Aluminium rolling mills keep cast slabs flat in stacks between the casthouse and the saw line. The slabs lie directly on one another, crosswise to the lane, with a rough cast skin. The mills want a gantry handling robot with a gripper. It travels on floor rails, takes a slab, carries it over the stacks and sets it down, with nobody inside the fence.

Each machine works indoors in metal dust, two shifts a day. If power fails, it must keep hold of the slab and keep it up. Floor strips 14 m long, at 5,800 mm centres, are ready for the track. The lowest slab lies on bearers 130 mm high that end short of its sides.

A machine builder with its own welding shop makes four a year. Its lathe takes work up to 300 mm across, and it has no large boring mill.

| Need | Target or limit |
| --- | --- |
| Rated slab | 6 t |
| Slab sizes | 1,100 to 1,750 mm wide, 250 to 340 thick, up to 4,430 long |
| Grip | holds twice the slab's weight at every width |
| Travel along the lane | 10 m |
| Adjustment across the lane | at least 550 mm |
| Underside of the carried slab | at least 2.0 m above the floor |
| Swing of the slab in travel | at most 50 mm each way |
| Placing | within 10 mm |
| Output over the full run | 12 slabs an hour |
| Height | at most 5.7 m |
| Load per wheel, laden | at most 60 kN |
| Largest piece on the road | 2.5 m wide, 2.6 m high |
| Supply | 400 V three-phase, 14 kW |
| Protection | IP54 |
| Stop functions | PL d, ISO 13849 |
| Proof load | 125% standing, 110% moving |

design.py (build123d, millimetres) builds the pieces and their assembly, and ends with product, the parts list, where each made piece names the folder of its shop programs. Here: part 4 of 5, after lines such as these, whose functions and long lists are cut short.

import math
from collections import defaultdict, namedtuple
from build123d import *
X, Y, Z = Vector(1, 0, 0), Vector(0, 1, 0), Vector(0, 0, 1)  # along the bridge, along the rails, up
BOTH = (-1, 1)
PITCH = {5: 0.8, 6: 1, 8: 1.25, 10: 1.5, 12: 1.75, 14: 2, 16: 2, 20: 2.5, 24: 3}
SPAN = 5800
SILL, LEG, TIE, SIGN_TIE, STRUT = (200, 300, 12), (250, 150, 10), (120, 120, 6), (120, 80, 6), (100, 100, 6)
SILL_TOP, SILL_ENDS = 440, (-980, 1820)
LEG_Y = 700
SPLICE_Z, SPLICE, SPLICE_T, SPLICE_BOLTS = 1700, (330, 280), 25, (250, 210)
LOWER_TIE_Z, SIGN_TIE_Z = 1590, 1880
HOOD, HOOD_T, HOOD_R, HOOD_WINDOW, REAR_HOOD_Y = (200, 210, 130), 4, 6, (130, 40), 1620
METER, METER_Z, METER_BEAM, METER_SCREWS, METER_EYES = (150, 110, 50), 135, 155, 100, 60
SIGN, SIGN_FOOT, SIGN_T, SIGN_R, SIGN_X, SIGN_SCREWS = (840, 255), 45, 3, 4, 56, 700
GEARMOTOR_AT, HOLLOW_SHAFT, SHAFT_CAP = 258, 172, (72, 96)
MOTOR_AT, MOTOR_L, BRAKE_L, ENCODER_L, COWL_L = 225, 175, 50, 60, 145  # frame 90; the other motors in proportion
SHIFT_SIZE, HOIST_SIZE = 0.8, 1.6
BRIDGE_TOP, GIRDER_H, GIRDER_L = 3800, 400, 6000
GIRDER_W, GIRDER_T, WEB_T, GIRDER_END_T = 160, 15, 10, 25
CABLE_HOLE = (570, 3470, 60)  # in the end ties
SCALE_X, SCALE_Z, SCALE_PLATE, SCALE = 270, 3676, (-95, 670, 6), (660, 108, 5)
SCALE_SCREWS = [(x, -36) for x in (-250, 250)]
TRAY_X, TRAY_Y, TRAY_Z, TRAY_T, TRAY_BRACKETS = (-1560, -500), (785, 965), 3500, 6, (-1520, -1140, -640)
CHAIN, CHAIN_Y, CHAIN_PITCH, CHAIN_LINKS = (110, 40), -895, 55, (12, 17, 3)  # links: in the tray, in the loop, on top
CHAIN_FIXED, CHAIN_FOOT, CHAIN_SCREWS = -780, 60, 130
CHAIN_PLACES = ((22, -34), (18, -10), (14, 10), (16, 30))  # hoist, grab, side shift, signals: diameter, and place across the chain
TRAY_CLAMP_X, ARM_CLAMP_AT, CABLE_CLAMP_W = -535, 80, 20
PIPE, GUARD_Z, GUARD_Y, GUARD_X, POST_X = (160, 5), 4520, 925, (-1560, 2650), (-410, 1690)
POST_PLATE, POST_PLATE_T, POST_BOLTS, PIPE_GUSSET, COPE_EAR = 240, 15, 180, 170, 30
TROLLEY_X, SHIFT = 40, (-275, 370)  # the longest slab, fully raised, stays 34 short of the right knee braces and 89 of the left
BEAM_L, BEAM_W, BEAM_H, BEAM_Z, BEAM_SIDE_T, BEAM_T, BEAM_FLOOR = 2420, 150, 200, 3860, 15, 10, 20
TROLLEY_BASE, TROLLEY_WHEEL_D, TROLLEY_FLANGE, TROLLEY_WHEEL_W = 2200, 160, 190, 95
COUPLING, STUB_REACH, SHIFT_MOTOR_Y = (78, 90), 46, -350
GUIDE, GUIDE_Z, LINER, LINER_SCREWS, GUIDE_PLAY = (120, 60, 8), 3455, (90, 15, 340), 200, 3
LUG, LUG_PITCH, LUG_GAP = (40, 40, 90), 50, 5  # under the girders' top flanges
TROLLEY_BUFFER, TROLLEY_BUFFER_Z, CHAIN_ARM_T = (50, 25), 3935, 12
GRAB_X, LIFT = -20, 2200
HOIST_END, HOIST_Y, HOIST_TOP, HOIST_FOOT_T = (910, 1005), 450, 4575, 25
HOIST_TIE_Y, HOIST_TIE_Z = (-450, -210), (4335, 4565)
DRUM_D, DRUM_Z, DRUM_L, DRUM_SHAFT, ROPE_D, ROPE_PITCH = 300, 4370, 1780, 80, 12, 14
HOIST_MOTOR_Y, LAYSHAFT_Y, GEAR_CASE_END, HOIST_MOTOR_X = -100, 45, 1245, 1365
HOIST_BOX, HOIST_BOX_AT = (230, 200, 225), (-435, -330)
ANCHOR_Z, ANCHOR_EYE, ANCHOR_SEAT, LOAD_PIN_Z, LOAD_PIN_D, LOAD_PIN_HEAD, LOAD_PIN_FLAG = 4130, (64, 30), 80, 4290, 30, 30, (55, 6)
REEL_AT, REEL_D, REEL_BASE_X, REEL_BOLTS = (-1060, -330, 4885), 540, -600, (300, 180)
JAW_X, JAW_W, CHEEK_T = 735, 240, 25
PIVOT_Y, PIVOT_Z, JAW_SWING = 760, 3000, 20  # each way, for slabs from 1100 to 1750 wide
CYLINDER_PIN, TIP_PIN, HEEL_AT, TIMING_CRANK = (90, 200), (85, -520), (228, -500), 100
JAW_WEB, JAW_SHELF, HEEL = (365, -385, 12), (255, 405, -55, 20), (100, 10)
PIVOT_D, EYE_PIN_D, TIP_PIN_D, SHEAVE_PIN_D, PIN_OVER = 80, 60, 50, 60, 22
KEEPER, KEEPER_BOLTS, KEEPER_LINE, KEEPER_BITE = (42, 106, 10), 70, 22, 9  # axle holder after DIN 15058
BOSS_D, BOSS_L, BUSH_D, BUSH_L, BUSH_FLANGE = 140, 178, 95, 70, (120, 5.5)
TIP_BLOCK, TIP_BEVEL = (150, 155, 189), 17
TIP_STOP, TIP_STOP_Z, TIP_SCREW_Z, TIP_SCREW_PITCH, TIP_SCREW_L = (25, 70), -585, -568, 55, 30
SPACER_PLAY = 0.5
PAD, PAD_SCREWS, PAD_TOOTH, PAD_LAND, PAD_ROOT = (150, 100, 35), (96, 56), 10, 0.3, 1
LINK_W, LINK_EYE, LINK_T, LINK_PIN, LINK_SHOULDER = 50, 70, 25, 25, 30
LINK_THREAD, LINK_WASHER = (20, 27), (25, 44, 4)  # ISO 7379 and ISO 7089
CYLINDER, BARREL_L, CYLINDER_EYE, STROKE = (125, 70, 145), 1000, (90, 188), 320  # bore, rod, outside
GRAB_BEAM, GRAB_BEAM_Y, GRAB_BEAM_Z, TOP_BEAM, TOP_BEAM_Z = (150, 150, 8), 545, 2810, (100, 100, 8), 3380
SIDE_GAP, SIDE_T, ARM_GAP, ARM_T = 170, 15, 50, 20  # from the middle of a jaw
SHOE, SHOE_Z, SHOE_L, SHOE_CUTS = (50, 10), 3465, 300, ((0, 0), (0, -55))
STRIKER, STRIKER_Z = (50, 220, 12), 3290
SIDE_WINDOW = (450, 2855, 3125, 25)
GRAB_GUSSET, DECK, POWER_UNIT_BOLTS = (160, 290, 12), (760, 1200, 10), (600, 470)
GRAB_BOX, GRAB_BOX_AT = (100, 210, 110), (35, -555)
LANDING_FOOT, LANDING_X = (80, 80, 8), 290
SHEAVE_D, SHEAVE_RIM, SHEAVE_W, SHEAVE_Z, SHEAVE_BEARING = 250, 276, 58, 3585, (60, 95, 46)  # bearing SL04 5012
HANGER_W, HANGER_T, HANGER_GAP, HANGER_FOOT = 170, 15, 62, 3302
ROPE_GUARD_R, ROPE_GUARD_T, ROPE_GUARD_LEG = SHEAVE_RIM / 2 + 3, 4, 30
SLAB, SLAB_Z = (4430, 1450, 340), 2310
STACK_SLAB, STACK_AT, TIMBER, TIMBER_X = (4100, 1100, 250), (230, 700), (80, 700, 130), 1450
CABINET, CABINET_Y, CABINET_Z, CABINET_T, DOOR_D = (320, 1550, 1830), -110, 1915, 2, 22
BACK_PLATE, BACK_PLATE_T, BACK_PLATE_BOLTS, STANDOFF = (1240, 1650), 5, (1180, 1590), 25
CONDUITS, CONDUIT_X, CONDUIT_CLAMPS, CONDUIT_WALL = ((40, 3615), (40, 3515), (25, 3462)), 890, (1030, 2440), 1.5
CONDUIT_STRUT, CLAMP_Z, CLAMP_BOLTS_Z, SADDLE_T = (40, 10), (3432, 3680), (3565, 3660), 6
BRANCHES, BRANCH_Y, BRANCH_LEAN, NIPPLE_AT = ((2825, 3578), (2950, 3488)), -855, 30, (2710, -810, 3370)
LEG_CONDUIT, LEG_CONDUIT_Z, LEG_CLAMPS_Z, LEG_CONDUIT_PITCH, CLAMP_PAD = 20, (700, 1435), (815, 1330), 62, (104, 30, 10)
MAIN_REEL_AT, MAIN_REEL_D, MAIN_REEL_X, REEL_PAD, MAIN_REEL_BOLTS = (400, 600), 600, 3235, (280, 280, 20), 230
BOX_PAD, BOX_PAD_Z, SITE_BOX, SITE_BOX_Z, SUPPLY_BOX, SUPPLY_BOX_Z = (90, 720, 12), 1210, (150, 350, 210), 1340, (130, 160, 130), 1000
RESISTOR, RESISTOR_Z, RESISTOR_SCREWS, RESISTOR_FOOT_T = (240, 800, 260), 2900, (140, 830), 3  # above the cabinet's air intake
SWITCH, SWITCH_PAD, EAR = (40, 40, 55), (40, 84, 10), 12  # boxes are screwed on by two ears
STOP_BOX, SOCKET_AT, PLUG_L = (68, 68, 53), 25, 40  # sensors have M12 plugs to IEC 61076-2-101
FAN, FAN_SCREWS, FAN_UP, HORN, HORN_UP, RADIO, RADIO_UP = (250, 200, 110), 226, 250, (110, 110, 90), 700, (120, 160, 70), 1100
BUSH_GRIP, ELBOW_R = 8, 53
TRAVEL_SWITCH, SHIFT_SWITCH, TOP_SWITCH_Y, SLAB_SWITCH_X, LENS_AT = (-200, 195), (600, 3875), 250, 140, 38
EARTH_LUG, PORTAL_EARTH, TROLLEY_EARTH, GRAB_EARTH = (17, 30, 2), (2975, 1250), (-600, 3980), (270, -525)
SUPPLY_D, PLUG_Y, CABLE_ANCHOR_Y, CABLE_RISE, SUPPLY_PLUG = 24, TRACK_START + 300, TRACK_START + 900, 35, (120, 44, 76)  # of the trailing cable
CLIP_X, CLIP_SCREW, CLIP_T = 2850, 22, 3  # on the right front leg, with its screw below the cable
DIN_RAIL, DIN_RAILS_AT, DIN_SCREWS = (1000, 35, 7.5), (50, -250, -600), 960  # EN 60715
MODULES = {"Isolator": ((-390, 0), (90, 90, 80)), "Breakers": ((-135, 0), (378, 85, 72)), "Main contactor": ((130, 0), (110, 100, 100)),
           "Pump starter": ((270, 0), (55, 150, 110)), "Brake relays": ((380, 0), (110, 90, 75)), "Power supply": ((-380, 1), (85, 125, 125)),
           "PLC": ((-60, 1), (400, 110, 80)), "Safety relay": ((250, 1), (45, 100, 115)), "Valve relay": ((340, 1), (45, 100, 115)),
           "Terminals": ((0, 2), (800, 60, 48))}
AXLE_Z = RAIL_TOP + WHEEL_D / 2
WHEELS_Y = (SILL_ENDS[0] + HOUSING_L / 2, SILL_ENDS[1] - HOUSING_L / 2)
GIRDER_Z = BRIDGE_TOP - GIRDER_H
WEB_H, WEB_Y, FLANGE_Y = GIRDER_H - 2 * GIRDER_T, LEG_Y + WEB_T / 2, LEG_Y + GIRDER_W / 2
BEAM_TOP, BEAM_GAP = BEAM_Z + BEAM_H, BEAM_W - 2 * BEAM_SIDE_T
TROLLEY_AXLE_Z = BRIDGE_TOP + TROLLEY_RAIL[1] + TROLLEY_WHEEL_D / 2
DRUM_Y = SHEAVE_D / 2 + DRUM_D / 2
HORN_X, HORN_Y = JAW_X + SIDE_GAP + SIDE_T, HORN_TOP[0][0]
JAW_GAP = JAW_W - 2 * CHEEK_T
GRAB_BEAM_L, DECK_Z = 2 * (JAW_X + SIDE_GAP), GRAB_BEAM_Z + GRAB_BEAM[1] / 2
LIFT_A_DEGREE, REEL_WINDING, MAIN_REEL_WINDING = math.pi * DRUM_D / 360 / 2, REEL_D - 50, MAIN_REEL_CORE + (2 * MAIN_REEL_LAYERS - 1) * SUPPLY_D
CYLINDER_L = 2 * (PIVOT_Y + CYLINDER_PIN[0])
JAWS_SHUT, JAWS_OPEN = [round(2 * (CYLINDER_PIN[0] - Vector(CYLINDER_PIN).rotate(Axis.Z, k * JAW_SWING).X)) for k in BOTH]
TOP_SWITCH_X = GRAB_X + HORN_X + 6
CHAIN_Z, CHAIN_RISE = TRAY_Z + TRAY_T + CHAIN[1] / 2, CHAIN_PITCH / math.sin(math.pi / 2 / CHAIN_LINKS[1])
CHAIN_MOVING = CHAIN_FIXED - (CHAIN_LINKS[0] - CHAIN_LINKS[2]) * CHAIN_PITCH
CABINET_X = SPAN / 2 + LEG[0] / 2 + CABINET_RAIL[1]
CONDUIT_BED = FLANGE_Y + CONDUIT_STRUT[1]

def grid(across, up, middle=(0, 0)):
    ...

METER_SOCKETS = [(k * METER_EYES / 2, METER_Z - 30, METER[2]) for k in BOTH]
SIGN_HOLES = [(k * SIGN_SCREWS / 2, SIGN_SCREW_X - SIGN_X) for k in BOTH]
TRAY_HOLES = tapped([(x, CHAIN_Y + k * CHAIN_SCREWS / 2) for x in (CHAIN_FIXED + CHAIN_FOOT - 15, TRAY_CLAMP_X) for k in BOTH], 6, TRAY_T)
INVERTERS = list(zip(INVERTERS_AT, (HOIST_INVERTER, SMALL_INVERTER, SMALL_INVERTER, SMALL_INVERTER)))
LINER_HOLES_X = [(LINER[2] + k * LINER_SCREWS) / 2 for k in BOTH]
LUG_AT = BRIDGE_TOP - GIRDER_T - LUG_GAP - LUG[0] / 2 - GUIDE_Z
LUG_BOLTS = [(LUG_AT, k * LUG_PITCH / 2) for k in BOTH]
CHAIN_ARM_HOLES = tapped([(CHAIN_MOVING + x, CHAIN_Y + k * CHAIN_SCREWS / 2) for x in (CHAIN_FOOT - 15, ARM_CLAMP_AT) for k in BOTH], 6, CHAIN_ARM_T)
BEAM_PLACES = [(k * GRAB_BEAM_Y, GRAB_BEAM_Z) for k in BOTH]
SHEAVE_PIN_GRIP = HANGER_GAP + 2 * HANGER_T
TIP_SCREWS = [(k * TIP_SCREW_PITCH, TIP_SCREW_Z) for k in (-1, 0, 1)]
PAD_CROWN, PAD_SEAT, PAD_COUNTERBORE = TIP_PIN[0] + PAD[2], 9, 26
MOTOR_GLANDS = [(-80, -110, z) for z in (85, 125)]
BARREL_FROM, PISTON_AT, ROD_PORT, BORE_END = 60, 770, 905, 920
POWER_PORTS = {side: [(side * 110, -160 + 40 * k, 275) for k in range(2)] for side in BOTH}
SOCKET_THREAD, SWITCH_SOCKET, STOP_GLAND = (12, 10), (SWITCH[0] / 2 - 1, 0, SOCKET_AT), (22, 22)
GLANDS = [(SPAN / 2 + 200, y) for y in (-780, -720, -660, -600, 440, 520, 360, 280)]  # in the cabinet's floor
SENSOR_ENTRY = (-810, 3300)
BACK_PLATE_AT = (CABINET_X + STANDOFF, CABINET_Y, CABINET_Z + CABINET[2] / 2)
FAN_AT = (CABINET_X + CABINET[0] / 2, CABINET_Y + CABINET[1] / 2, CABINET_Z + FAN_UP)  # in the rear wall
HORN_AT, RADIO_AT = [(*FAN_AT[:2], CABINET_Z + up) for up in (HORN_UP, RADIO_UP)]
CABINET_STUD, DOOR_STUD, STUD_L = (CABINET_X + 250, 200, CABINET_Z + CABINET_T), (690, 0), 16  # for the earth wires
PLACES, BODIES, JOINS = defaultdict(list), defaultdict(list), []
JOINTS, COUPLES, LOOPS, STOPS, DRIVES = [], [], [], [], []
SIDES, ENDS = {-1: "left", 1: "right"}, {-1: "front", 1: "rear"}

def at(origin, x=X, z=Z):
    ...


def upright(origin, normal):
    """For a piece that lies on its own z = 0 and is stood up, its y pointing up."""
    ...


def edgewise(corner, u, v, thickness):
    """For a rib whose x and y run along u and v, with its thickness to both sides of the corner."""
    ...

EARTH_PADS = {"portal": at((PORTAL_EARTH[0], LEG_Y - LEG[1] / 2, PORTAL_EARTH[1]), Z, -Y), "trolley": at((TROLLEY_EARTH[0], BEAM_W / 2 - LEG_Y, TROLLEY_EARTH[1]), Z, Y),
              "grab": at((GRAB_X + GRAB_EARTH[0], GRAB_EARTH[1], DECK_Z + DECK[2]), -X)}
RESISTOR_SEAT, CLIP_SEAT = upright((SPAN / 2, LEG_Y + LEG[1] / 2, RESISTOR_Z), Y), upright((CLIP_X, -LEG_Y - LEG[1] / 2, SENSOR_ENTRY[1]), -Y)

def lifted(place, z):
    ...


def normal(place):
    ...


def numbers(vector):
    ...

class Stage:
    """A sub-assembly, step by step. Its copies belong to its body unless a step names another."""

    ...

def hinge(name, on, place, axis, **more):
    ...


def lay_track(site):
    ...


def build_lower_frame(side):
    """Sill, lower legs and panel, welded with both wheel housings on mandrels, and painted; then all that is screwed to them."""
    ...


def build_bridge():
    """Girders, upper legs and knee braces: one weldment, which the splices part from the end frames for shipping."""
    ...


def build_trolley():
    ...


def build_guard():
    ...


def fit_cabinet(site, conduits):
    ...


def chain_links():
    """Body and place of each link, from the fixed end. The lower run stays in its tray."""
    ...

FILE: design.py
def fit_chain(site):
    """Each link is sprung open over the pins of the one before."""
    top, on = Pos(CHAIN_MOVING, CHAIN_Y, CHAIN_Z + CHAIN_RISE), "portal"
    parts = [site.put("Chain fixed end", Pos(CHAIN_FIXED, CHAIN_Y, CHAIN_Z))]
    for body, place in chain_links():
        parts.append(site.add("Chain link", place, body, linked=parts[-1:] * (body == on)))
        if body != on:
            hinge(body, on, place, Y)
        on = body
    site.steps += [{"put": [part], "in_place": "opened"} for part in [*parts[1:], site.add("Chain moving end", top, "trolley")]]
    LOOPS.append({"between": [on, "trolley"], "at": numbers(top.position), "axis": [0, 1, 0]})
    site.put("Tray cable clamp", Pos(TRAY_CLAMP_X, CHAIN_Y, TRAY_Z + TRAY_T), Z, 60)
    site.put("Arm cable clamp", Pos(CHAIN_MOVING + ARM_CLAMP_AT, CHAIN_Y, BEAM_TOP + CHAIN_ARM_T), Z, 60, "trolley")
    for holes, z, body in ((TRAY_HOLES, TRAY_Z + TRAY_T, "portal"), (CHAIN_ARM_HOLES, BEAM_TOP + CHAIN_ARM_T, "trolley")):
        site.screw("Cap screw M6x12, thread lock", Pos(), [hole.at[:2] for hole in holes], z + 4, body)


def fit_services(site):
    """Resistor, conduits, cable chain, scale and sign."""
    for piece, seat, points, t in (("Braking resistor", RESISTOR_SEAT, grid(*RESISTOR_SCREWS), RESISTOR_FOOT_T), ("Cable clip", CLIP_SEAT, [(0, -CLIP_SCREW)], CLIP_T)):
        site.put(piece, lifted(seat, CLAMP_PAD[2]), normal(seat), 100)
        site.screw("Cap screw M8x12, thread lock", seat, points, CLAMP_PAD[2] + t, travel=30)
    site.put("Grommet", upright((-SPAN / 2, -CABLE_HOLE[0], CABLE_HOLE[1]), X), X, 30, snap=["End tie-1"])
    conduits = [site.put("Power conduit" if d > 25 else "Signal conduit", at((CONDUIT_X, -CONDUIT_BED - d / 2, z)), -X, 30) for d, z in CONDUITS]
    fit_cabinet(site, conduits)
    for x in CONDUIT_CLAMPS:
        bed = at((x, -CONDUIT_BED, 0), Z, -Y)
        site.put("Conduit clamp", bed, -Y, 100, clamp=conduits)
        site.screw("Cap screw M8x55, thread lock", bed, [(z, 0) for z in CLAMP_BOLTS_Z], CONDUITS[0][0] + SADDLE_T)
    fit_chain(site)
    strip = upright((SCALE_X, -FLANGE_Y, SCALE_Z), -Y)
    site.put("Scale", strip, -Y)
    site.screw("Cap screw M5x10, nylon patch", strip, SCALE_SCREWS, SCALE[2])
    sign = at((SIGN_X - SPAN / 2, 0, SIGN_TIE_Z + SIGN_TIE[1] / 2), -Y)
    site.put("Sign", sign, X)
    site.screw("Cap screw M6x12, thread lock", sign, SIGN_HOLES, SIGN_T, travel=30)


def fit_pin(stage, piece, place, d, grip, bolt, body):
    """A pin from its slotted end, its keeper into the slot, and the keeper's bolts."""
    pin = stage.put(piece, place, normal(place), grip + 40, body)
    keeper = place * Pos(d / 2 - KEEPER_BITE, 0, grip)
    stage.put("Keeper", keeper, Plane(place).x_dir, 30, body)
    stage.screw(bolt, keeper, [(KEEPER_LINE, k * KEEPER_BOLTS / 2) for k in BOTH], KEEPER[2], body)
    return pin


def build_jaw(x, end, body):
    jaw, out = Stage(body, body), end * Y
    pivot = Vector(x, end * PIVOT_Y, PIVOT_Z)
    cheeks = {k: jaw.add(name, at(pivot + X * (k * (JAW_W - CHEEK_T) - end * CHEEK_T) / 2, out, end * X))
              for k, name in zip(BOTH, (f"{ENDS[end].capitalize()} jaw cheek", "Jaw cheek"))}
    jaw.step([cheeks[-1]], -X)
    shelf = jaw.put("Jaw shelf", at(pivot + out * (JAW_SHELF[0] + JAW_SHELF[1]) / 2 + Z * JAW_SHELF[2], out), X, weld=cheeks.values())
    jaw.put("Jaw web", at(pivot + out * JAW_WEB[0] + Z * (JAW_WEB[1] + JAW_SHELF[2]) / 2, Z, out), X, weld=[*cheeks.values(), shelf])
    jaw.put("Jaw heel", at(pivot + out * HEEL_AT[0] + Z * HEEL_AT[1] - X * JAW_GAP / 2), X, weld=cheeks.values())
    jaw.put("Tip stop", at(pivot + out * (TIP_BLOCK[0] + SPACER_PLAY + TIP_STOP[0] / 2) + Z * TIP_STOP_Z - X * JAW_GAP / 2), X, weld=cheeks.values())
    jaw.step([cheeks[1]], X)
    tip = pivot + Z * TIP_PIN[1] - X * JAW_GAP / 2
    jaw.put("Jaw tip block", at(tip, out, X), -out)
    fit_pin(jaw, "Tip pin", at(pivot + out * TIP_PIN[0] + Z * TIP_PIN[1] + X * JAW_W / 2, out, -X), TIP_PIN_D, JAW_W, "Bolt M12x55, thread lock", body)
    pad = upright(tip + X * TIP_BLOCK[2] / 2, -out)
    jaw.put("Jaw pad", pad, -out)
    jaw.screw("Cap screw M16x30, thread lock", pad, grid(*PAD_SCREWS), PAD_SEAT)
    jaw.screw("Cap screw M12x30, thread lock", upright(pivot, out), TIP_SCREWS, TIP_BLOCK[0] + TIP_SCREW_L)
    return jaw


def fit_jaw_pair(grab, side):
    """Two opposing jaws, the cylinder between their heads, and the timing link."""
    x, pair = GRAB_X + side * JAW_X, SIDES[side]
    jaws = {end: f"{pair} {ENDS[end]} jaw" for end in BOTH}
    eyes = {end: Vector(x, end * CYLINDER_L / 2, PIVOT_Z + CYLINDER_PIN[1]) for end in BOTH}
    cranks = {end: Vector(x - JAW_W / 2, end * PIVOT_Y, PIVOT_Z - end * TIMING_CRANK) for end in BOTH}
    for end, body in jaws.items():
        grab.fit(build_jaw(x, end, body), end * Y, 600)
        fit_pin(grab, "Pivot pin", at((x + JAW_W / 2, end * PIVOT_Y, PIVOT_Z), end * Y, -X), PIVOT_D, JAW_W, "Bolt M12x30, thread lock", body)
        hinge(body, "grab", Pos(x, end * PIVOT_Y, PIVOT_Z), end * X)
    cylinder = grab.step([grab.add("Cylinder barrel", Pos(eyes[-1]), f"{pair} barrel"), grab.add("Cylinder rod", Pos(eyes[1]), f"{pair} rod")], -Y, 2200)
    for end, body in jaws.items():
        fit_pin(grab, "Cylinder pin", at(eyes[end] + X * JAW_W / 2, end * Y, -X), EYE_PIN_D, JAW_W, "Bolt M12x30, thread lock", body)
    along = (cranks[1] - cranks[-1]).normalized()
    grab.put("Timing link", at(cranks[-1] - X * SPACER_PLAY, along, -X), body=f"{pair} link", path=[-X * (PIN_OVER + 1), -along * 1800])
    for end, body in jaws.items():
        pin = Stage(f"{body}'s link pin", body)
        pin.put("Link pin", upright(cranks[end], -X))
        pin.put("Link washer", lifted(upright(cranks[end], -X), LINK_SHOULDER - LINK_WASHER[2]), X, 70)
        grab.fit(pin, -X, 80)
    hinge(f"{pair} barrel", jaws[-1], Pos(eyes[-1]), X)
    hinge(f"{pair} link", jaws[-1], Pos(cranks[-1] - X * LINK_T / 2), X)
    JOINTS.append({"name": f"{pair} grip", "type": "slide", "on": f"{pair} barrel", "moves": f"{pair} rod", "at": numbers(eyes[-1] + Y * BARREL_L), "axis": [0, -1, 0], "range": [JAWS_SHUT, JAWS_OPEN]})
    LOOPS.extend([{"between": [f"{pair} rod", jaws[1]], "at": numbers(eyes[1]), "axis": [1, 0, 0]},
                  {"between": [f"{pair} link", jaws[1]], "at": numbers(cranks[1] - X * LINK_T / 2), "axis": [1, 0, 0]}])
    # Its brake is the load-holding valves, and its speed that at full force: until the pads touch, the pump's low stage gives 34 mm/s
    DRIVES.append({"joint": f"{pair} grip", "by": cylinder, "rated": 196000, "peak": 196000, "speed": 7, "brake": True})


def fit_sheave(grab, side):
    x, body = GRAB_X + side * JAW_X, f"{SIDES[side]} sheave"
    axis, width = upright((x, 0, SHEAVE_Z), X), SHEAVE_BEARING[2]
    group = Stage(body, body)
    sheave = group.put("Sheave", lifted(axis, -SHEAVE_W / 2))
    group.step([group.add("Sheave bearing outer ring", lifted(axis, -width / 2), press=[sheave]), group.add("Sheave bearing inner ring", lifted(axis, -width / 2), "grab")], X, 100)
    group.put("Circlip", lifted(axis, width / 2), X, 30, snap=[sheave])
    for k in BOTH:
        group.put("Sheave spacer", lifted(upright(axis.position, k * X), width / 2), k * X, 50, "grab")
    grab.fit(group)
    fit_pin(grab, "Sheave pin", at((x - side * SHEAVE_PIN_GRIP / 2, 0, SHEAVE_Z), -Z, side * X), SHEAVE_PIN_D, SHEAVE_PIN_GRIP, "Bolt M12x25, thread lock", "grab")
    hinge(body, "grab", axis, X)


def build_grab():
    """The cross plates, with arms and sheave forks that are welded beforehand, are threaded on three beams from the middle outward, and welded one after the other."""
    grab = Stage("grab", "grab")

    def across(x, thickness):
        return upright((GRAB_X + x - thickness / 2, 0, 0), X)

    beams = [grab.put("Grab beam", at((GRAB_X - GRAB_BEAM_L / 2, y, z))) for y, z in BEAM_PLACES]
    grab.put("Deck", at((GRAB_X, 0, DECK_Z)), weld=beams)
    top = grab.put("Top beam", at((GRAB_X - GRAB_BEAM_L / 2, 0, TOP_BEAM_Z)))
    for x in (-LANDING_X, LANDING_X):
        for (y, _), beam in zip(BEAM_PLACES, beams):
            grab.put("Landing foot", at((GRAB_X + x, y, SLAB_Z + SLAB[2]), Z, Y), -Z, weld=[beam])
    bosses = []
    for side in BOTH:
        x, out = side * JAW_X, side * X
        inner = grab.put("Inner plate", across(x - side * (SIDE_GAP + SIDE_T / 2), SIDE_T), out, weld=[*beams, top])
        for (y, _), beam in zip(BEAM_PLACES, beams):
            grab.put("Grab gusset", edgewise((GRAB_X + x - side * (SIDE_GAP + SIDE_T), y, DECK_Z), -out, Z, GRAB_GUSSET[2]), weld=[inner, beam])
        arm, fork = Stage(f"{SIDES[side]} arm", "grab"), Stage(f"{SIDES[side]} sheave fork", "grab")
        arms = [arm.put("Arm plate", across(x + side * k * (ARM_GAP + ARM_T / 2), ARM_T), out, weld=beams) for k in BOTH]
        for end in BOTH:
            place = at((GRAB_X + x, end * PIVOT_Y, PIVOT_Z), end * Y, X)
            bosses.append((place, arm.put("Pivot boss", lifted(place, -BOSS_L / 2), out, weld=arms)))
        grab.fit(arm, out)
        hangers = [fork.put("Sheave hanger", across(x + side * k * (HANGER_GAP + HANGER_T) / 2, HANGER_T), out, weld=[top]) for k in BOTH]
        fork.put("Rope guard", at((GRAB_X + x, -ROPE_GUARD_R - ROPE_GUARD_T, SHEAVE_Z), -Z, Y), weld=hangers)
        grab.fit(fork, out)
        middle = x + side * (SIDE_GAP + SIDE_T / 2)
        outer = grab.put("Outer plate", across(middle, SIDE_T), out, weld=[*beams, top])
        for end in BOTH:
            grab.put("Horn shoe", at((GRAB_X + middle, end * (HORN_Y + SHOE[1] / 2), SHOE_Z), Z, end * Y), end * Y, 100, weld=[outer])
    grab.put("Switch striker", edgewise((GRAB_X + HORN_X, TOP_SWITCH_Y, STRIKER_Z), X, Z, STRIKER[2]), X, 100, weld=[outer])
    switch = at((GRAB_X + SLAB_SWITCH_X, -GRAB_BEAM_Y, GRAB_BEAM_Z - GRAB_BEAM[1] / 2), Y, -Z)
    grab.put("Switch pad", switch, -Z, weld=beams[:1])
    grab.earth(EARTH_PADS["grab"], "Deck-1")
    grab.switch("Slab sensor", switch)
    for place, boss in bosses:
        outward = Plane(place).x_dir
        for k in BOTH:
            grab.put("Pivot bush", lifted(upright(place.position, k * X), BOSS_L / 2), press=[boss], path=[X * k * (BUSH_L + 0.4), outward * 300])
        grab.screw("Grease nipple", upright(place.position, outward), [(0, 0)], BOSS_D / 2, travel=60)
    deck = at((GRAB_X, 0, DECK_Z + DECK[2]))
    grab.put("Power unit", deck, path=[Z * 30, -Y * 1100])
    grab.screw("Bolt M10x20, thread lock", deck, grid(*POWER_UNIT_BOLTS), 8)
    grab.box("Grab terminal box", deck * at((*GRAB_BOX_AT, 0), Y), GRAB_BOX)
    for side in BOTH:
        fit_sheave(grab, side)
        fit_jaw_pair(grab, side)
    return grab


def erect():
    """The whole machine on its site; returns the order of assembly."""
    site = Stage("site", "track")
    lay_track(site)
    site.put("Supply plug", upright((MAIN_REEL_X, PLUG_Y, SUPPLY_PLUG[1] / 2), -Y))
    site.put("Cable anchor", Pos(MAIN_REEL_X, CABLE_ANCHOR_Y, 0))
    timbers = [site.put("Timber", Pos(side * TIMBER_X, STACK_AT[1], 0)) for side in BOTH]
    site.body = "portal"
    for side in BOTH:
        site.fit(build_lower_frame(side))
    site.fit(build_bridge())
    for x, y in grid(SPAN, 2 * LEG_Y):
        splice = Pos(x, y, SPLICE_Z)
        site.screw("Bolt M24x80, thread lock", splice, grid(*SPLICE_BOLTS), SPLICE_T, travel=100)
        for side in BOTH:
            site.screw("Nut M24", splice * Rot(180, 0, 0), [(side * SPLICE_BOLTS[0] / 2, k * SPLICE_BOLTS[1] / 2) for k in BOTH], SPLICE_T, travel=40, aside=side * X * 600)
    site.fit(build_trolley(), travel=600)
    for guide in PLACES["Dock guide"]:
        site.put("Anti-lift lug", guide * Pos(LUG_AT, -LUG[2] / 2, -(GUIDE[1] + LUG[1]) / 2) * Rot(0, 0, 90), body="trolley", path=[X * 150, normal(guide) * 100, -Z * 1200])
        site.screw("Cap screw M12x40, thread lock", guide, LUG_BOLTS, GUIDE[2] - GUIDE[1] / 2, "trolley", 130, -Z * 1200)
        liner = lifted(guide, (GUIDE[1] + LINER[1]) / 2)
        site.put("Guide liner", liner, body="trolley", path=[normal(guide) * 50, -Z * 1200])
        site.screw("Countersunk screw M6x25, thread lock", liner, [(x, 0) for x in LINER_HOLES_X], LINER[1] / 2, "trolley", 50, -Z * 1200)
    site.fit(build_guard(), travel=1500)
    for x in POST_X:
        for end in BOTH:
            foot = Pos(x, end * GUARD_Y, BRIDGE_TOP)
            site.screw("Bolt M16x50, thread lock", foot, grid(POST_BOLTS, POST_BOLTS), POST_PLATE_T)
            site.screw("Nut M16", foot * Rot(180, 0, 0), grid(POST_BOLTS, POST_BOLTS), GIRDER_T, travel=30)
    fit_services(site)
    site.fit(build_grab(), path=[-Z * 1300, -Y * 2500])
    site.put("Stacked slab", Pos(*STACK_AT, TIMBER[2]), Y, 2000, "track", rests=timbers)
    site.put("Slab", Pos(GRAB_X, 0, SLAB_Z), -Z, 600, "slab")
    return site.steps


# Cables. A route runs through corners, which are rounded; a body's name stands before the corners that lie on it.
# Ropes and hoses are drawn in the same way. Cleats and ducts are left out, and the spiral cable is drawn straight

POWER, SIGNAL, HOSE, EARTH = "black rubber", "dark grey rubber", "#24211f rubber", "#7a9a2a rubber"
PANEL_X, PANEL_Y, PANEL_Z = Vector(BACK_PLATE_AT) + X * BACK_PLATE_T
LANES, DUCTS = [PANEL_Z + z for z in (210, -105, -440, -740)], (PANEL_Y - 560, PANEL_Y + 540)  # between the rows, and down both sides
INVERTER_NAMES = ("Hoist inverter", "Left inverter", "Right inverter", "Shift inverter")
PLUMB = Vector(GRAB_X, 0, HOIST_TIE_Z[0])  # the middle of the four falls, where the spiral cable hangs
STOP_ENTRY_Z, SWITCH_LEAD = LOWER_TIE_Z + STOP_BOX[0] / 2 - 1 + STOP_GLAND[1], SWITCH_SOCKET[0] + PLUG_L
JUNCTION = PLUMB + (*HOIST_BOX_AT, -HOIST_BOX[2])  # the floor of the hoist's terminal box


def route(d, finish, *legs):
    corners = []
    for leg in legs:
        if isinstance(leg, str):
            body = leg
        else:
            corners.append((body, Vector(leg)))
    runs = [b - a for (_, a), (_, b) in zip(corners, corners[1:])]
    rooms = [run.length * (0.9 if k in (0, len(runs) - 1) else 0.48) for k, run in enumerate(runs)]
    through = [(*corners[0], runs[0])]
    for (body, point), before, after, *room in zip(corners[1:], runs, runs[1:], rooms, rooms[1:]):
        bend = min(6 * d, *room)
        if min(before.length, after.length) > 1.5 * CHAIN_PITCH or before.get_angle(after) > 15:
            through += [(body, point - before.normalized() * bend, before), (body, point + after.normalized() * bend, after)]
        else:
            through.append((body, point, before.normalized() + after.normalized()))
    through.append((*corners[-1], runs[-1]))
    return {"d": d, "finish": finish, "through": [[body, [round(v, 1) for v in point], numbers(way.normalized())] for body, point, way in through]}


def falls(x):
    """A rope: its fall from the drum, its half turn round the sheave, and its fall from the anchor. Its turns on the drum are left out."""
    r = SHEAVE_D / 2
    turn = [["grab", numbers((x, r * math.cos(a), SHEAVE_Z - r * math.sin(a))), numbers((0, -math.sin(a), -math.cos(a)))] for a in (k * math.pi / 4 for k in range(5))]
    for through in ([["trolley", [x, r, DRUM_Z], [0, 0, -1]], turn[0]], turn, [turn[-1], ["trolley", [x, -r, ANCHOR_Z], [0, 0, 1]]]):
        yield {"d": ROPE_D, "finish": "dark grey steel", "through": through}


def terminal(device, up, across=0):
    """Place and lane of a terminal on the upper (1) or lower (-1) side of a device in the cabinet."""
    if device in INVERTER_NAMES:
        (y, z), (_, h, _) = INVERTERS[INVERTER_NAMES.index(device)]
        return PANEL_Y + y + across, PANEL_Z + z - h / 2, LANES[0]
    (y, row), (_, h, _) = MODULES[device]
    return PANEL_Y + y + across, PANEL_Z + DIN_RAILS_AT[row] + up * h / 2, LANES[row + (up < 0)]


def cabinet_wiring():
    links = [(10, ("Isolator", 1, 20), ("Main contactor", 1)), (10, ("Main contactor", -1, -30), ("Breakers", 1, 150)),
             (6, ("Isolator", 1, -20), ("Breakers", 1, -162)), (6, ("Breakers", -1, -162), ("Power supply", 1)),
             *[(8, ("Breakers", -1, 54 * k - 108), (name, -1, -35)) for k, name in enumerate(INVERTER_NAMES)],
             (8, ("Breakers", -1, 108), ("Pump starter", 1)), (6, ("Breakers", -1, 162), ("Brake relays", -1, -30)),
             (6, ("Power supply", -1), ("PLC", -1, -170)), (6, ("PLC", -1, 170), ("Safety relay", -1, -10)), (6, ("Safety relay", 1, -18), ("Main contactor", -1)),
             *[(5, ("Safety relay", 1, 8 * k - 8), (name, -1, -15)) for k, name in enumerate(INVERTER_NAMES)],
             *[(5, ("PLC", 1, 30 * k - 150), (name, -1, 38)) for k, name in enumerate(INVERTER_NAMES)],
             (5, ("PLC", 1, 120), ("Pump starter", -1, -15)), (5, ("PLC", 1, 160), ("Brake relays", -1)),
             *[(d, (name, -1, across), ("Terminals", 1, 50 * k - 370 + 22 - across)) for k, name in enumerate(INVERTER_NAMES) for d, across in ((8, 22), (5, 5))],
             (8, ("Hoist inverter", -1, 70), ("Terminals", 1, -170)), (10, ("PLC", -1, -20), ("Terminals", 1, 20)), (6, ("Safety relay", -1, 10), ("Terminals", 1, 200)),
             *[(5, (name, -1, -45), ("Terminals", 1, 20 * k - 140)) for k, name in enumerate(INVERTER_NAMES[1:])],
             (6, ("Power supply", -1, 25), ("Valve relay", -1, -15)), (5, ("Safety relay", -1), ("Valve relay", -1)), (5, ("PLC", 1, 185), ("Valve relay", 1)),
             (6, ("Valve relay", -1, 15), ("Terminals", 1, 250)), (8, ("Pump starter", -1, 15), ("Terminals", 1, 300)), (8, ("Brake relays", -1, 30), ("Terminals", 1, 350))]
    for k, (d, start, end) in enumerate(links):
        (y0, z0, lane0), (y1, z1, lane1) = terminal(*start), terminal(*end)
        x, shift = PANEL_X + 14 + 10 * (k % 2), 8 * (k // 2 % 5) - 16
        duct = DUCTS[y0 + y1 > 2 * PANEL_Y] + shift
        detour = [(x, duct, lane0 + shift), (x, duct, lane1 + shift)] * (lane0 != lane1)
        yield route(d, POWER if d > 6 else "blue rubber", "portal", (x, y0, z0), (x, y0, lane0 + shift), *detour, (x, y1, lane1 + shift), (x, y1, z1))


def from_terminals(k, y, z=None):
    """From the k-th group of terminals down to the gland at y, or up the cabinet's front side to the entry at y, z in its back."""
    start, foot, lane = terminal("Terminals", -1, 55 * k - 370)
    x = GLANDS[0][0]
    way = [(x - 12, start, foot), (x - 12, start, lane - 4 * k)]
    if z is None:
        return [*way, (x, y, lane - 4 * k)]
    x += 60 + 22 * k
    return [*way, (x, y, lane - 4 * k), (x, y, z)]


def supply():
    (y, z), r, (gland_x, gland_y) = MAIN_REEL_AT, MAIN_REEL_WINDING / 2, GLANDS[5]
    box = Vector(SPAN / 2 + LEG[0] / 2 + BOX_PAD[2] + 63, LEG_Y, SUPPLY_BOX_Z)
    isolator, foot, lane = terminal("Isolator", -1)
    rise, lying = math.radians(CABLE_RISE), SUPPLY_D / 2
    tangent = Vector(MAIN_REEL_X, y + r * math.sin(rise), z - r * math.cos(rise))
    floor = Vector(MAIN_REEL_X, tangent.Y - (tangent.Z - lying) / math.tan(rise), lying)
    plug = Vector(MAIN_REEL_X, PLUG_Y, SUPPLY_PLUG[1] / 2)
    yield route(SUPPLY_D, POWER, "track", plug, plug + Y * 150, (MAIN_REEL_X, PLUG_Y + 400, lying), (MAIN_REEL_X, CABLE_ANCHOR_Y + 120, lying),
                "portal", floor, tangent)
    yield route(12, SIGNAL, "portal", (box.X - 40, y, z + 110), (box.X - 40, y, SITE_BOX_Z - 110), (box.X - 40, LEG_Y - SITE_BOX[0] / 2, SITE_BOX_Z - 110))
    yield route(22, POWER, "portal", (box.X, y, z + 110), (box.X, y, z + 210), (box.X, box.Y, z + 210), box - Z * SUPPLY_BOX[1] / 2)
    yield route(22, POWER, "portal", box - Y * SUPPLY_BOX[0] / 2, (gland_x, gland_y, box.Z), (gland_x, gland_y, lane), (gland_x, isolator, lane), (gland_x, isolator, foot))
    x, y = GLANDS[4]
    yield route(14, SIGNAL, "portal", *from_terminals(13, y), (x, y, SITE_BOX_Z), (x, LEG_Y - SITE_BOX[0] / 2, SITE_BOX_Z))
    (x, y), resistor = GLANDS[7], (RESISTOR_SEAT * Pos(0, -RESISTOR[1] / 2, CLAMP_PAD[2] + 40)).position
    yield route(18, POWER, "portal", *from_terminals(12.5, y), (x, y, 1800), (x + 80, y + 120, 1800), (x + 80, resistor.Y, 1800), (resistor.X, resistor.Y, 2050), resistor)
    hub = Vector(FAN_AT) - Y * FAN[2]
    yield route(6, SIGNAL, "portal", *from_terminals(12, hub.Y - 200), hub - Y * 80, hub)
    for k, (x, y, z) in enumerate((HORN_AT, RADIO_AT)):
        riser = hub.Y - 130 - 15 * k
        yield route(6, SIGNAL, "portal", *from_terminals(11 + k / 2, hub.Y - 300), (x, riser, FAN_AT[2] - 60), (x, riser, z), (x, y, z))


def earthing():
    """From the earth blocks to the cabinet, its doors and the portal; from the terminal boxes to trolley and grab."""
    lugs = {body: (pad * Pos(EARTH_LUG[1], 0, CLAMP_PAD[2] + 4.5)).position for body, pad in EARTH_PADS.items()}
    stud, (x, y) = Vector(CABINET_STUD) + Z * STUD_L, GLANDS[6]
    start, foot, lane = terminal("Terminals", -1, 390)
    block_end = [(PANEL_X + 20, start, foot), (PANEL_X + 20, start, lane)]
    yield route(6, EARTH, "portal", *block_end, (stud.X, stud.Y, lane), stud)
    for side in BOTH:
        door = Vector(CABINET_X + CABINET[0] + DOOR_D - CABINET_T - STUD_L, CABINET_Y + side * DOOR_STUD[0], PANEL_Z)
        yield route(6, EARTH, "portal", *block_end, (door.X - 60, door.Y, lane), door - X * 60, door)
    lug = lugs["portal"]
    yield route(6, EARTH, "portal", *block_end, (x, y, lane), (x, y, 1500), (lug.X, lug.Y, 1400), lug)
    lug, box = lugs["trolley"], JUNCTION + (-100, -80, 30)
    yield route(6, EARTH, "trolley", box, (lug.X, box.Y, box.Z), (lug.X, lug.Y, box.Z), lug)
    lug, box = lugs["grab"], Vector(GRAB_X + GRAB_BOX_AT[0] + GRAB_BOX[1] / 2, GRAB_EARTH[1], DECK_Z + DECK[2] + CLAMP_PAD[2] + 4.5)
    yield route(6, EARTH, "grab", box, lug)


def right_frame():
    motor, conduit_y = Pos(SPAN / 2 + GEARMOTOR_AT, WHEELS_Y[0], AXLE_Z + MOTOR_AT), -LEG_Y - LEG[1] / 2 - CLAMP_PAD[2] - LEG_CONDUIT / 2
    for k, ((x, y), gland) in enumerate(zip(GLANDS, MOTOR_GLANDS)):
        conduit_x, end = SPAN / 2 + (k - 0.5) * LEG_CONDUIT_PITCH, (motor * Pos(gland)).position
        yield route(16, POWER, "portal", *from_terminals(7 + k, y), (x, y, 1800), (x + 85 * k, conduit_y, 1640 - 20 * k), (conduit_x, conduit_y, 1560 - 20 * k),
                    (conduit_x, conduit_y, LEG_CONDUIT_Z[0] - 20), (conduit_x, end.Y, end.Z), end)
    (x, y), stop = GLANDS[2], (SPAN + TIE[0] + STOP_BOX[2]) / 2
    yield route(8, SIGNAL, "portal", *from_terminals(9, y), (x, y, 1760), (stop, 0, 1760), (stop, 0, STOP_ENTRY_Z))
    (x, y), switch = GLANDS[3], Vector(SPAN / 2 + SILL[0] / 2 + SWITCH_PAD[2] + SOCKET_AT, *TRAVEL_SWITCH)
    yield route(10, "light grey rubber", "portal", *from_terminals(10, y), (x, y, 1640), (SPAN / 2 + 90, y, 1560), (SPAN / 2 + 90, y, 930), (MAIN_REEL_X + 60, y, 930), (MAIN_REEL_X + 60, y, 400),
                (switch.X, switch.Y - 150, 400), switch - Y * 150, switch - Y * SWITCH_LEAD)
    meter = Vector((SPAN + METER_EYES) / 2, REAR_HOOD_Y + HOOD_T + METER[2] + PLUG_L, SILL_TOP + METER_SOCKETS[0][1])
    box = Vector(x - 40, LEG_Y + SITE_BOX[0] / 2, SITE_BOX_Z - 110)
    yield route(10, SIGNAL, "portal", meter, meter + Y * 75, (box.X, 1790, 465), (box.X, box.Y + 110, 465), box + Y * 110, box)


def across_bridge(k):
    """Along the inside of the front girder's lower flange and out through the left end tie."""
    (y, z, _), lane = CABLE_HOLE, -LEG_Y + 22 + 17 * k
    hole = (-y + 20 * (k % 2) - 10, z + 10 - 20 * (k // 2))
    return [(2450, lane, GIRDER_Z + GIRDER_T + 9), (-2400, lane, GIRDER_Z + GIRDER_T + 9), (-2700, *hole)], hole


def left_frame():
    motor = Pos(-SPAN / 2 - GEARMOTOR_AT, WHEELS_Y[0], AXLE_Z + MOTOR_AT) * Rot(0, 0, -90)
    conduit_x, inside, wall = -SPAN / 2 - LEG[0] / 2 - CLAMP_PAD[2] - LEG_CONDUIT / 2, -LEG_Y + 110, -(SPAN + TIE[0] + STOP_BOX[2]) / 2
    for k, ((x, z), gland) in enumerate(zip(BRANCHES, MOTOR_GLANDS)):
        (way, (y, up)), end, conduit_y = across_bridge(k), (motor * Pos(gland)).position, -LEG_Y + (k - 0.5) * LEG_CONDUIT_PITCH
        outlet, rise = [(Pos(x, BRANCH_Y, z) * Rot(k * BRANCH_LEAN, 0, 0) * Pos(0, 0, up)).position for up in (0, ELBOW_R / 0.48)]
        yield route(16, POWER, "portal", *from_terminals(k, BRANCH_Y, z), outlet, rise, (x, BRANCH_Y, BRIDGE_TOP + 30), (x - 110 * k, inside, BRIDGE_TOP + 30), (x - 110 * k, inside, 3560), *way,
                    (conduit_x, y, up), (conduit_x, y, 3150), (conduit_x, conduit_y, 2900), (conduit_x, conduit_y, 1900), (conduit_x - 40, conduit_y, SPLICE_Z),
                    (conduit_x, conduit_y, 1500), (conduit_x, conduit_y, end.Z), (conduit_x, -520, end.Z), (end.X, -520, end.Z), end)
    meters = [Vector(-SPAN / 2, y + HOOD_T + METER[2] + PLUG_L, SILL_TOP + METER_SOCKETS[0][1]) for y in (SILL_ENDS[0], REAR_HOOD_Y)]
    aside = X * METER_EYES / 2
    for k, (y, z) in enumerate((NIPPLE_AT[1:], SENSOR_ENTRY)):
        way, hole = across_bridge(2 + k)
        start = [*from_terminals(2 + k, y, z), (2660, y, z), (2660, y, 3280), (2660, inside, 3280), (2660, inside, 3480), *way, (wall, *hole), (wall, -520, 3200)]
        if k:
            yield route(10, POWER, "portal", *start, (wall, -520, 1760), (wall, 0, 1760), (wall, 0, STOP_ENTRY_Z))
        else:
            yield route(10, SIGNAL, "portal", *start, (wall, -520, 480), (conduit_x, -600, 480), (conduit_x, -810, 480), meters[0] - aside + Y * 70, meters[0] - aside)
    yield route(10, SIGNAL, "portal", meters[0] + aside, meters[0] + aside + Y * 55, (conduit_x, -830, 465), (conduit_x, 1790, 465), meters[1] + aside + Y * 75, meters[1] + aside)


def to_trolley():
    """Through the conduits, behind the scale plate, through the chain, and into the hoist's terminal box."""
    for k, ((d, across), (conduit, z), lower) in enumerate(zip(CHAIN_PLACES, (CONDUITS[0], CONDUITS[1], CONDUITS[1], CONDUITS[2]), (0, 7, -10, 0))):
        y, z, behind, top = -CONDUIT_BED - conduit / 2, z + lower, GIRDER_Z + GIRDER_T + 12 + 20 * (3 - k) // 2, CHAIN_Z + CHAIN_RISE
        chain = [leg for body, place in chain_links() for leg in (body, (place * Pos(CHAIN_PITCH / 2, across, 0)).position)]
        entry = JUNCTION + (40 * k - 60, -HOIST_BOX[0] / 2, 30)
        yield route(d, POWER, "portal", *from_terminals(4 + min(k, 2), y, z), (CONDUIT_X - 30, y, z),
                    (SCALE_PLATE[1] + 20, -745 + 18 * (k % 2), behind), (SCALE_PLATE[0] - 60, -745 + 18 * (k % 2), behind),
                    (TRAY_X[1] + 110, CHAIN_Y + across, CHAIN_Z), *chain, "trolley", (CHAIN_MOVING + 200, CHAIN_Y + across, top), (-900, -LEG_Y + across, BEAM_TOP + 14),
                    (entry.X, -LEG_Y + across, BEAM_TOP + 14), entry - Y * 110, entry)

def on_trolley():
    hoist, shift = at((GRAB_X + HOIST_MOTOR_X, HOIST_MOTOR_Y, DRUM_Z), Z, X), at((TROLLEY_X + TROLLEY_BASE / 2 + SHIFT_SIZE * MOTOR_AT, SHIFT_MOTOR_Y, TROLLEY_AXLE_Z), -Y, X)
    right, left, rear = JUNCTION + (100, 0, 40), JUNCTION + (-100, 0, 150), JUNCTION + (0, 115, 170)
    hoist_ends = [*[(hoist * Pos(Vector(gland) * HOIST_SIZE)).position for gland in MOTOR_GLANDS], hoist.position + (HOIST_SIZE * (MOTOR_L + BRAKE_L) + 25, 0, -HOIST_SIZE * 29)]
    shift_ends = [(shift * Pos(Vector(gland) * SHIFT_SIZE)).position for gland in MOTOR_GLANDS]
    for k, (d, end) in enumerate(zip((22, 10, 8, 14, 8), hoist_ends + shift_ends)):
        start, y, z = right + (0, 25 * k - 60, 0), -605 + 16 * (k % 2), BEAM_TOP + 14 + 16 * (k // 2)
        last = [(end.X, end.Y, z + 40)] if k < 3 else [(end.X, end.Y + 110, z + 40), end + Y * 110]
        yield route(d, POWER if d > 8 else SIGNAL, "trolley", start, start + X * (150 + 30 * k), (100, y, z), (end.X, y, z), (end.X, y + 150, z + 40), *last, end)
    for side in BOTH:
        pin = Vector(GRAB_X + side * (JAW_X - ANCHOR_SEAT / 2 - LOAD_PIN_HEAD), -SHEAVE_D / 2, LOAD_PIN_Z)
        yield route(6, SIGNAL, "trolley", (rear.X + side * 60, rear.Y, pin.Z), (rear.X + side * 60, pin.Y, pin.Z), pin)
    stand = Vector(GRAB_X + REEL_BASE_X + 150, HOIST_TIE_Y[1], REEL_AT[2] - 60)
    yield route(18, POWER, "trolley", (stand.X, rear.Y, rear.Z - 80), (stand.X, rear.Y + 70, rear.Z - 80), stand + Y * 70, stand)
    drum, top = Vector(GRAB_X - HOIST_END[1] - 70, DRUM_Y, DRUM_Z - 60), Vector(TOP_SWITCH_X - SWITCH_LEAD, TOP_SWITCH_Y, BEAM_Z - SWITCH_PAD[2] - SOCKET_AT)
    yield route(8, SIGNAL, "trolley", left, left - X * 80, (left.X - 80, left.Y, BEAM_TOP + 15), (drum.X, left.Y, BEAM_TOP + 15), (drum.X, drum.Y, BEAM_TOP + 15), drum)
    yield route(6, SIGNAL, "trolley", JUNCTION - X * 60, (JUNCTION.X - 60, JUNCTION.Y, BEAM_TOP - 30), (top.X - 90, JUNCTION.Y, BEAM_TOP - 30),
                (top.X - 90, top.Y, BEAM_TOP - 30), top - X * 90, top)
    switch = Vector(SHIFT_SWITCH[0] + SWITCH_LEAD, LEG_Y + BEAM_W / 2 + SWITCH_PAD[2] + SOCKET_AT, SHIFT_SWITCH[1])
    yield route(6, SIGNAL, "trolley", JUNCTION + X * 60, (JUNCTION.X + 60, JUNCTION.Y, BEAM_TOP + 5), (JUNCTION.X + 60, LEG_Y, BEAM_TOP + 5), (switch.X + 60, LEG_Y, BEAM_TOP + 5),
                (switch.X + 60, switch.Y, BEAM_TOP + 5), switch + X * 60, switch)


def on_grab():
    deck = Vector(GRAB_X, 0, DECK_Z + DECK[2])
    box, half, drop = deck + (*GRAB_BOX_AT, 50), GRAB_BOX[1] / 2, Vector(GRAB_X + REEL_AT[0], REEL_AT[1] + REEL_WINDING / 2, REEL_AT[2])
    window = SIDE_WINDOW[1] + 22
    yield route(18, POWER, "trolley", drop, (drop.X, drop.Y, BEAM_Z), "grab", (drop.X, drop.Y, 3300), (drop.X, drop.Y, window), (GRAB_X - 490, drop.Y, window), (GRAB_X - 490, -400, box.Z),
                (box.X - half - 190, box.Y, box.Z), box - X * half)
    head = Vector(GRAB_X, 0, TOP_BEAM_Z + TOP_BEAM[1] / 2 + 8)
    yield route(14, POWER, "trolley", JUNCTION + (100, 60, 170), (PLUMB.X, JUNCTION.Y + 60, JUNCTION.Z + 170), (PLUMB.X, -100, PLUMB.Z - 8), PLUMB - Z * 8)
    yield route(14, POWER, "trolley", PLUMB, "grab", head)
    yield route(14, POWER, "grab", head, head - Y * 110, (head.X, -110, 3290), (box.X, box.Y, 3200), box + Z * (GRAB_BOX[2] - 50))
    for d, x, end in ((12, -70, deck + (-90, -227, 103)), (8, 20, deck + (55, -190, 250))):
        yield route(d, POWER, "grab", box + (x, GRAB_BOX[0] / 2, 0), box + (x, 140, 0), end - Y * 80, end)
    switch = Vector(GRAB_X + SLAB_SWITCH_X, -GRAB_BEAM_Y + SWITCH_LEAD, GRAB_BEAM_Z - GRAB_BEAM[1] / 2 - SWITCH_PAD[2] - SOCKET_AT)
    yield route(6, SIGNAL, "grab", box + (80, GRAB_BOX[0] / 2, 0), (box.X + 80, -340, box.Z), (switch.X, -340, switch.Z), switch)
    for side in BOTH:
        barrel, valves = f"{SIDES[side]} barrel", Vector(GRAB_X + side * (JAW_X - 55), BARREL_FROM + 60 - CYLINDER_L / 2, PIVOT_Z + CYLINDER_PIN[1] + 105)
        for k, port in enumerate(POWER_PORTS[side]):
            end = valves + Y * (50 * k - 25)
            yield route(18, HOSE, "grab", deck + port, deck + port + X * side * (130 + 40 * k), (GRAB_X + side * (380 + 40 * k), -420, 3150), barrel, end - X * side * (250 - 40 * k), end)
        yield route(6, "#c8b060 rubber", "grab", box + (side * half, 0, 30), box + (side * (half + 60), 0, 30), (GRAB_X + side * 480, -640, box.Z + 30),
                    barrel, valves + (-side * 200, 0, 20), valves + Z * 20)


def lay_cables():
    runs = (falls(GRAB_X + JAW_X), falls(GRAB_X - JAW_X), supply(), earthing(), cabinet_wiring(), right_frame(), left_frame(), to_trolley(), on_trolley(), on_grab())
    return [cable for run in runs for cable in run]

ORANGE, GREEN, GREY, DARK, BRIGHT, ZINC = "#dd6a22 paint", "#6c9a3e paint", "#979ba6 paint", "#33303a paint", "bright steel", "zinc steel"
S355, S235, C45, CRMO = "structural steel S355", "mild steel S235", "steel C45", "alloy steel 42CrMo4"
TRAVEL_RATIO, SHIFT_RATIO, HOIST_RATIO = 48, 120, 170


def made(names, material=S355, finish=ORANGE, folder=None, **more):
    return {name: {"folder": folder or name.lower().replace(" ", "_").replace("-", "_"), "material": material, "finish": finish, **more} for name in names.split(", ")}


def bought(name, sold_as, kg, material="steel", finish=ZINC, **more):
    return {name: {"bought": sold_as, "material": material, "finish": finish, "grams": round(1000 * kg), **more}}


def unit(sold_as, *parts):
    return {name: entry for part in parts for name, entry in bought(part[0], sold_as, *part[1:]).items()}


def threads(d, starts, way, length, male=False, pitch=None):
    return [{"male": male, "d": d, "pitch": pitch or PITCH[d], "from": numbers(start), "to": numbers(Vector(start) + way * length)} for start in starts]


def gearmotor_pieces(kind, sold_as, size, colour):
    kg = size ** 3
    return unit(sold_as, (f"{kind} gear case", 16 * kg, "cast iron", colour), (f"{kind} output shaft", 7 * kg, "steel", BRIGHT), (f"{kind} motor", 5 * kg, "aluminium", colour),
                (f"{kind} stator", 7 * kg, "electrical steel and copper", "copper"), (f"{kind} rotor", 5 * kg, "steel", BRIGHT), (f"{kind} brake", 3 * kg, "steel", ZINC),
                (f"{kind} fan cowl", 1.5 * kg, "steel", colour), (f"{kind} encoder", 0.4 * kg, "aluminium", "black plastic"))
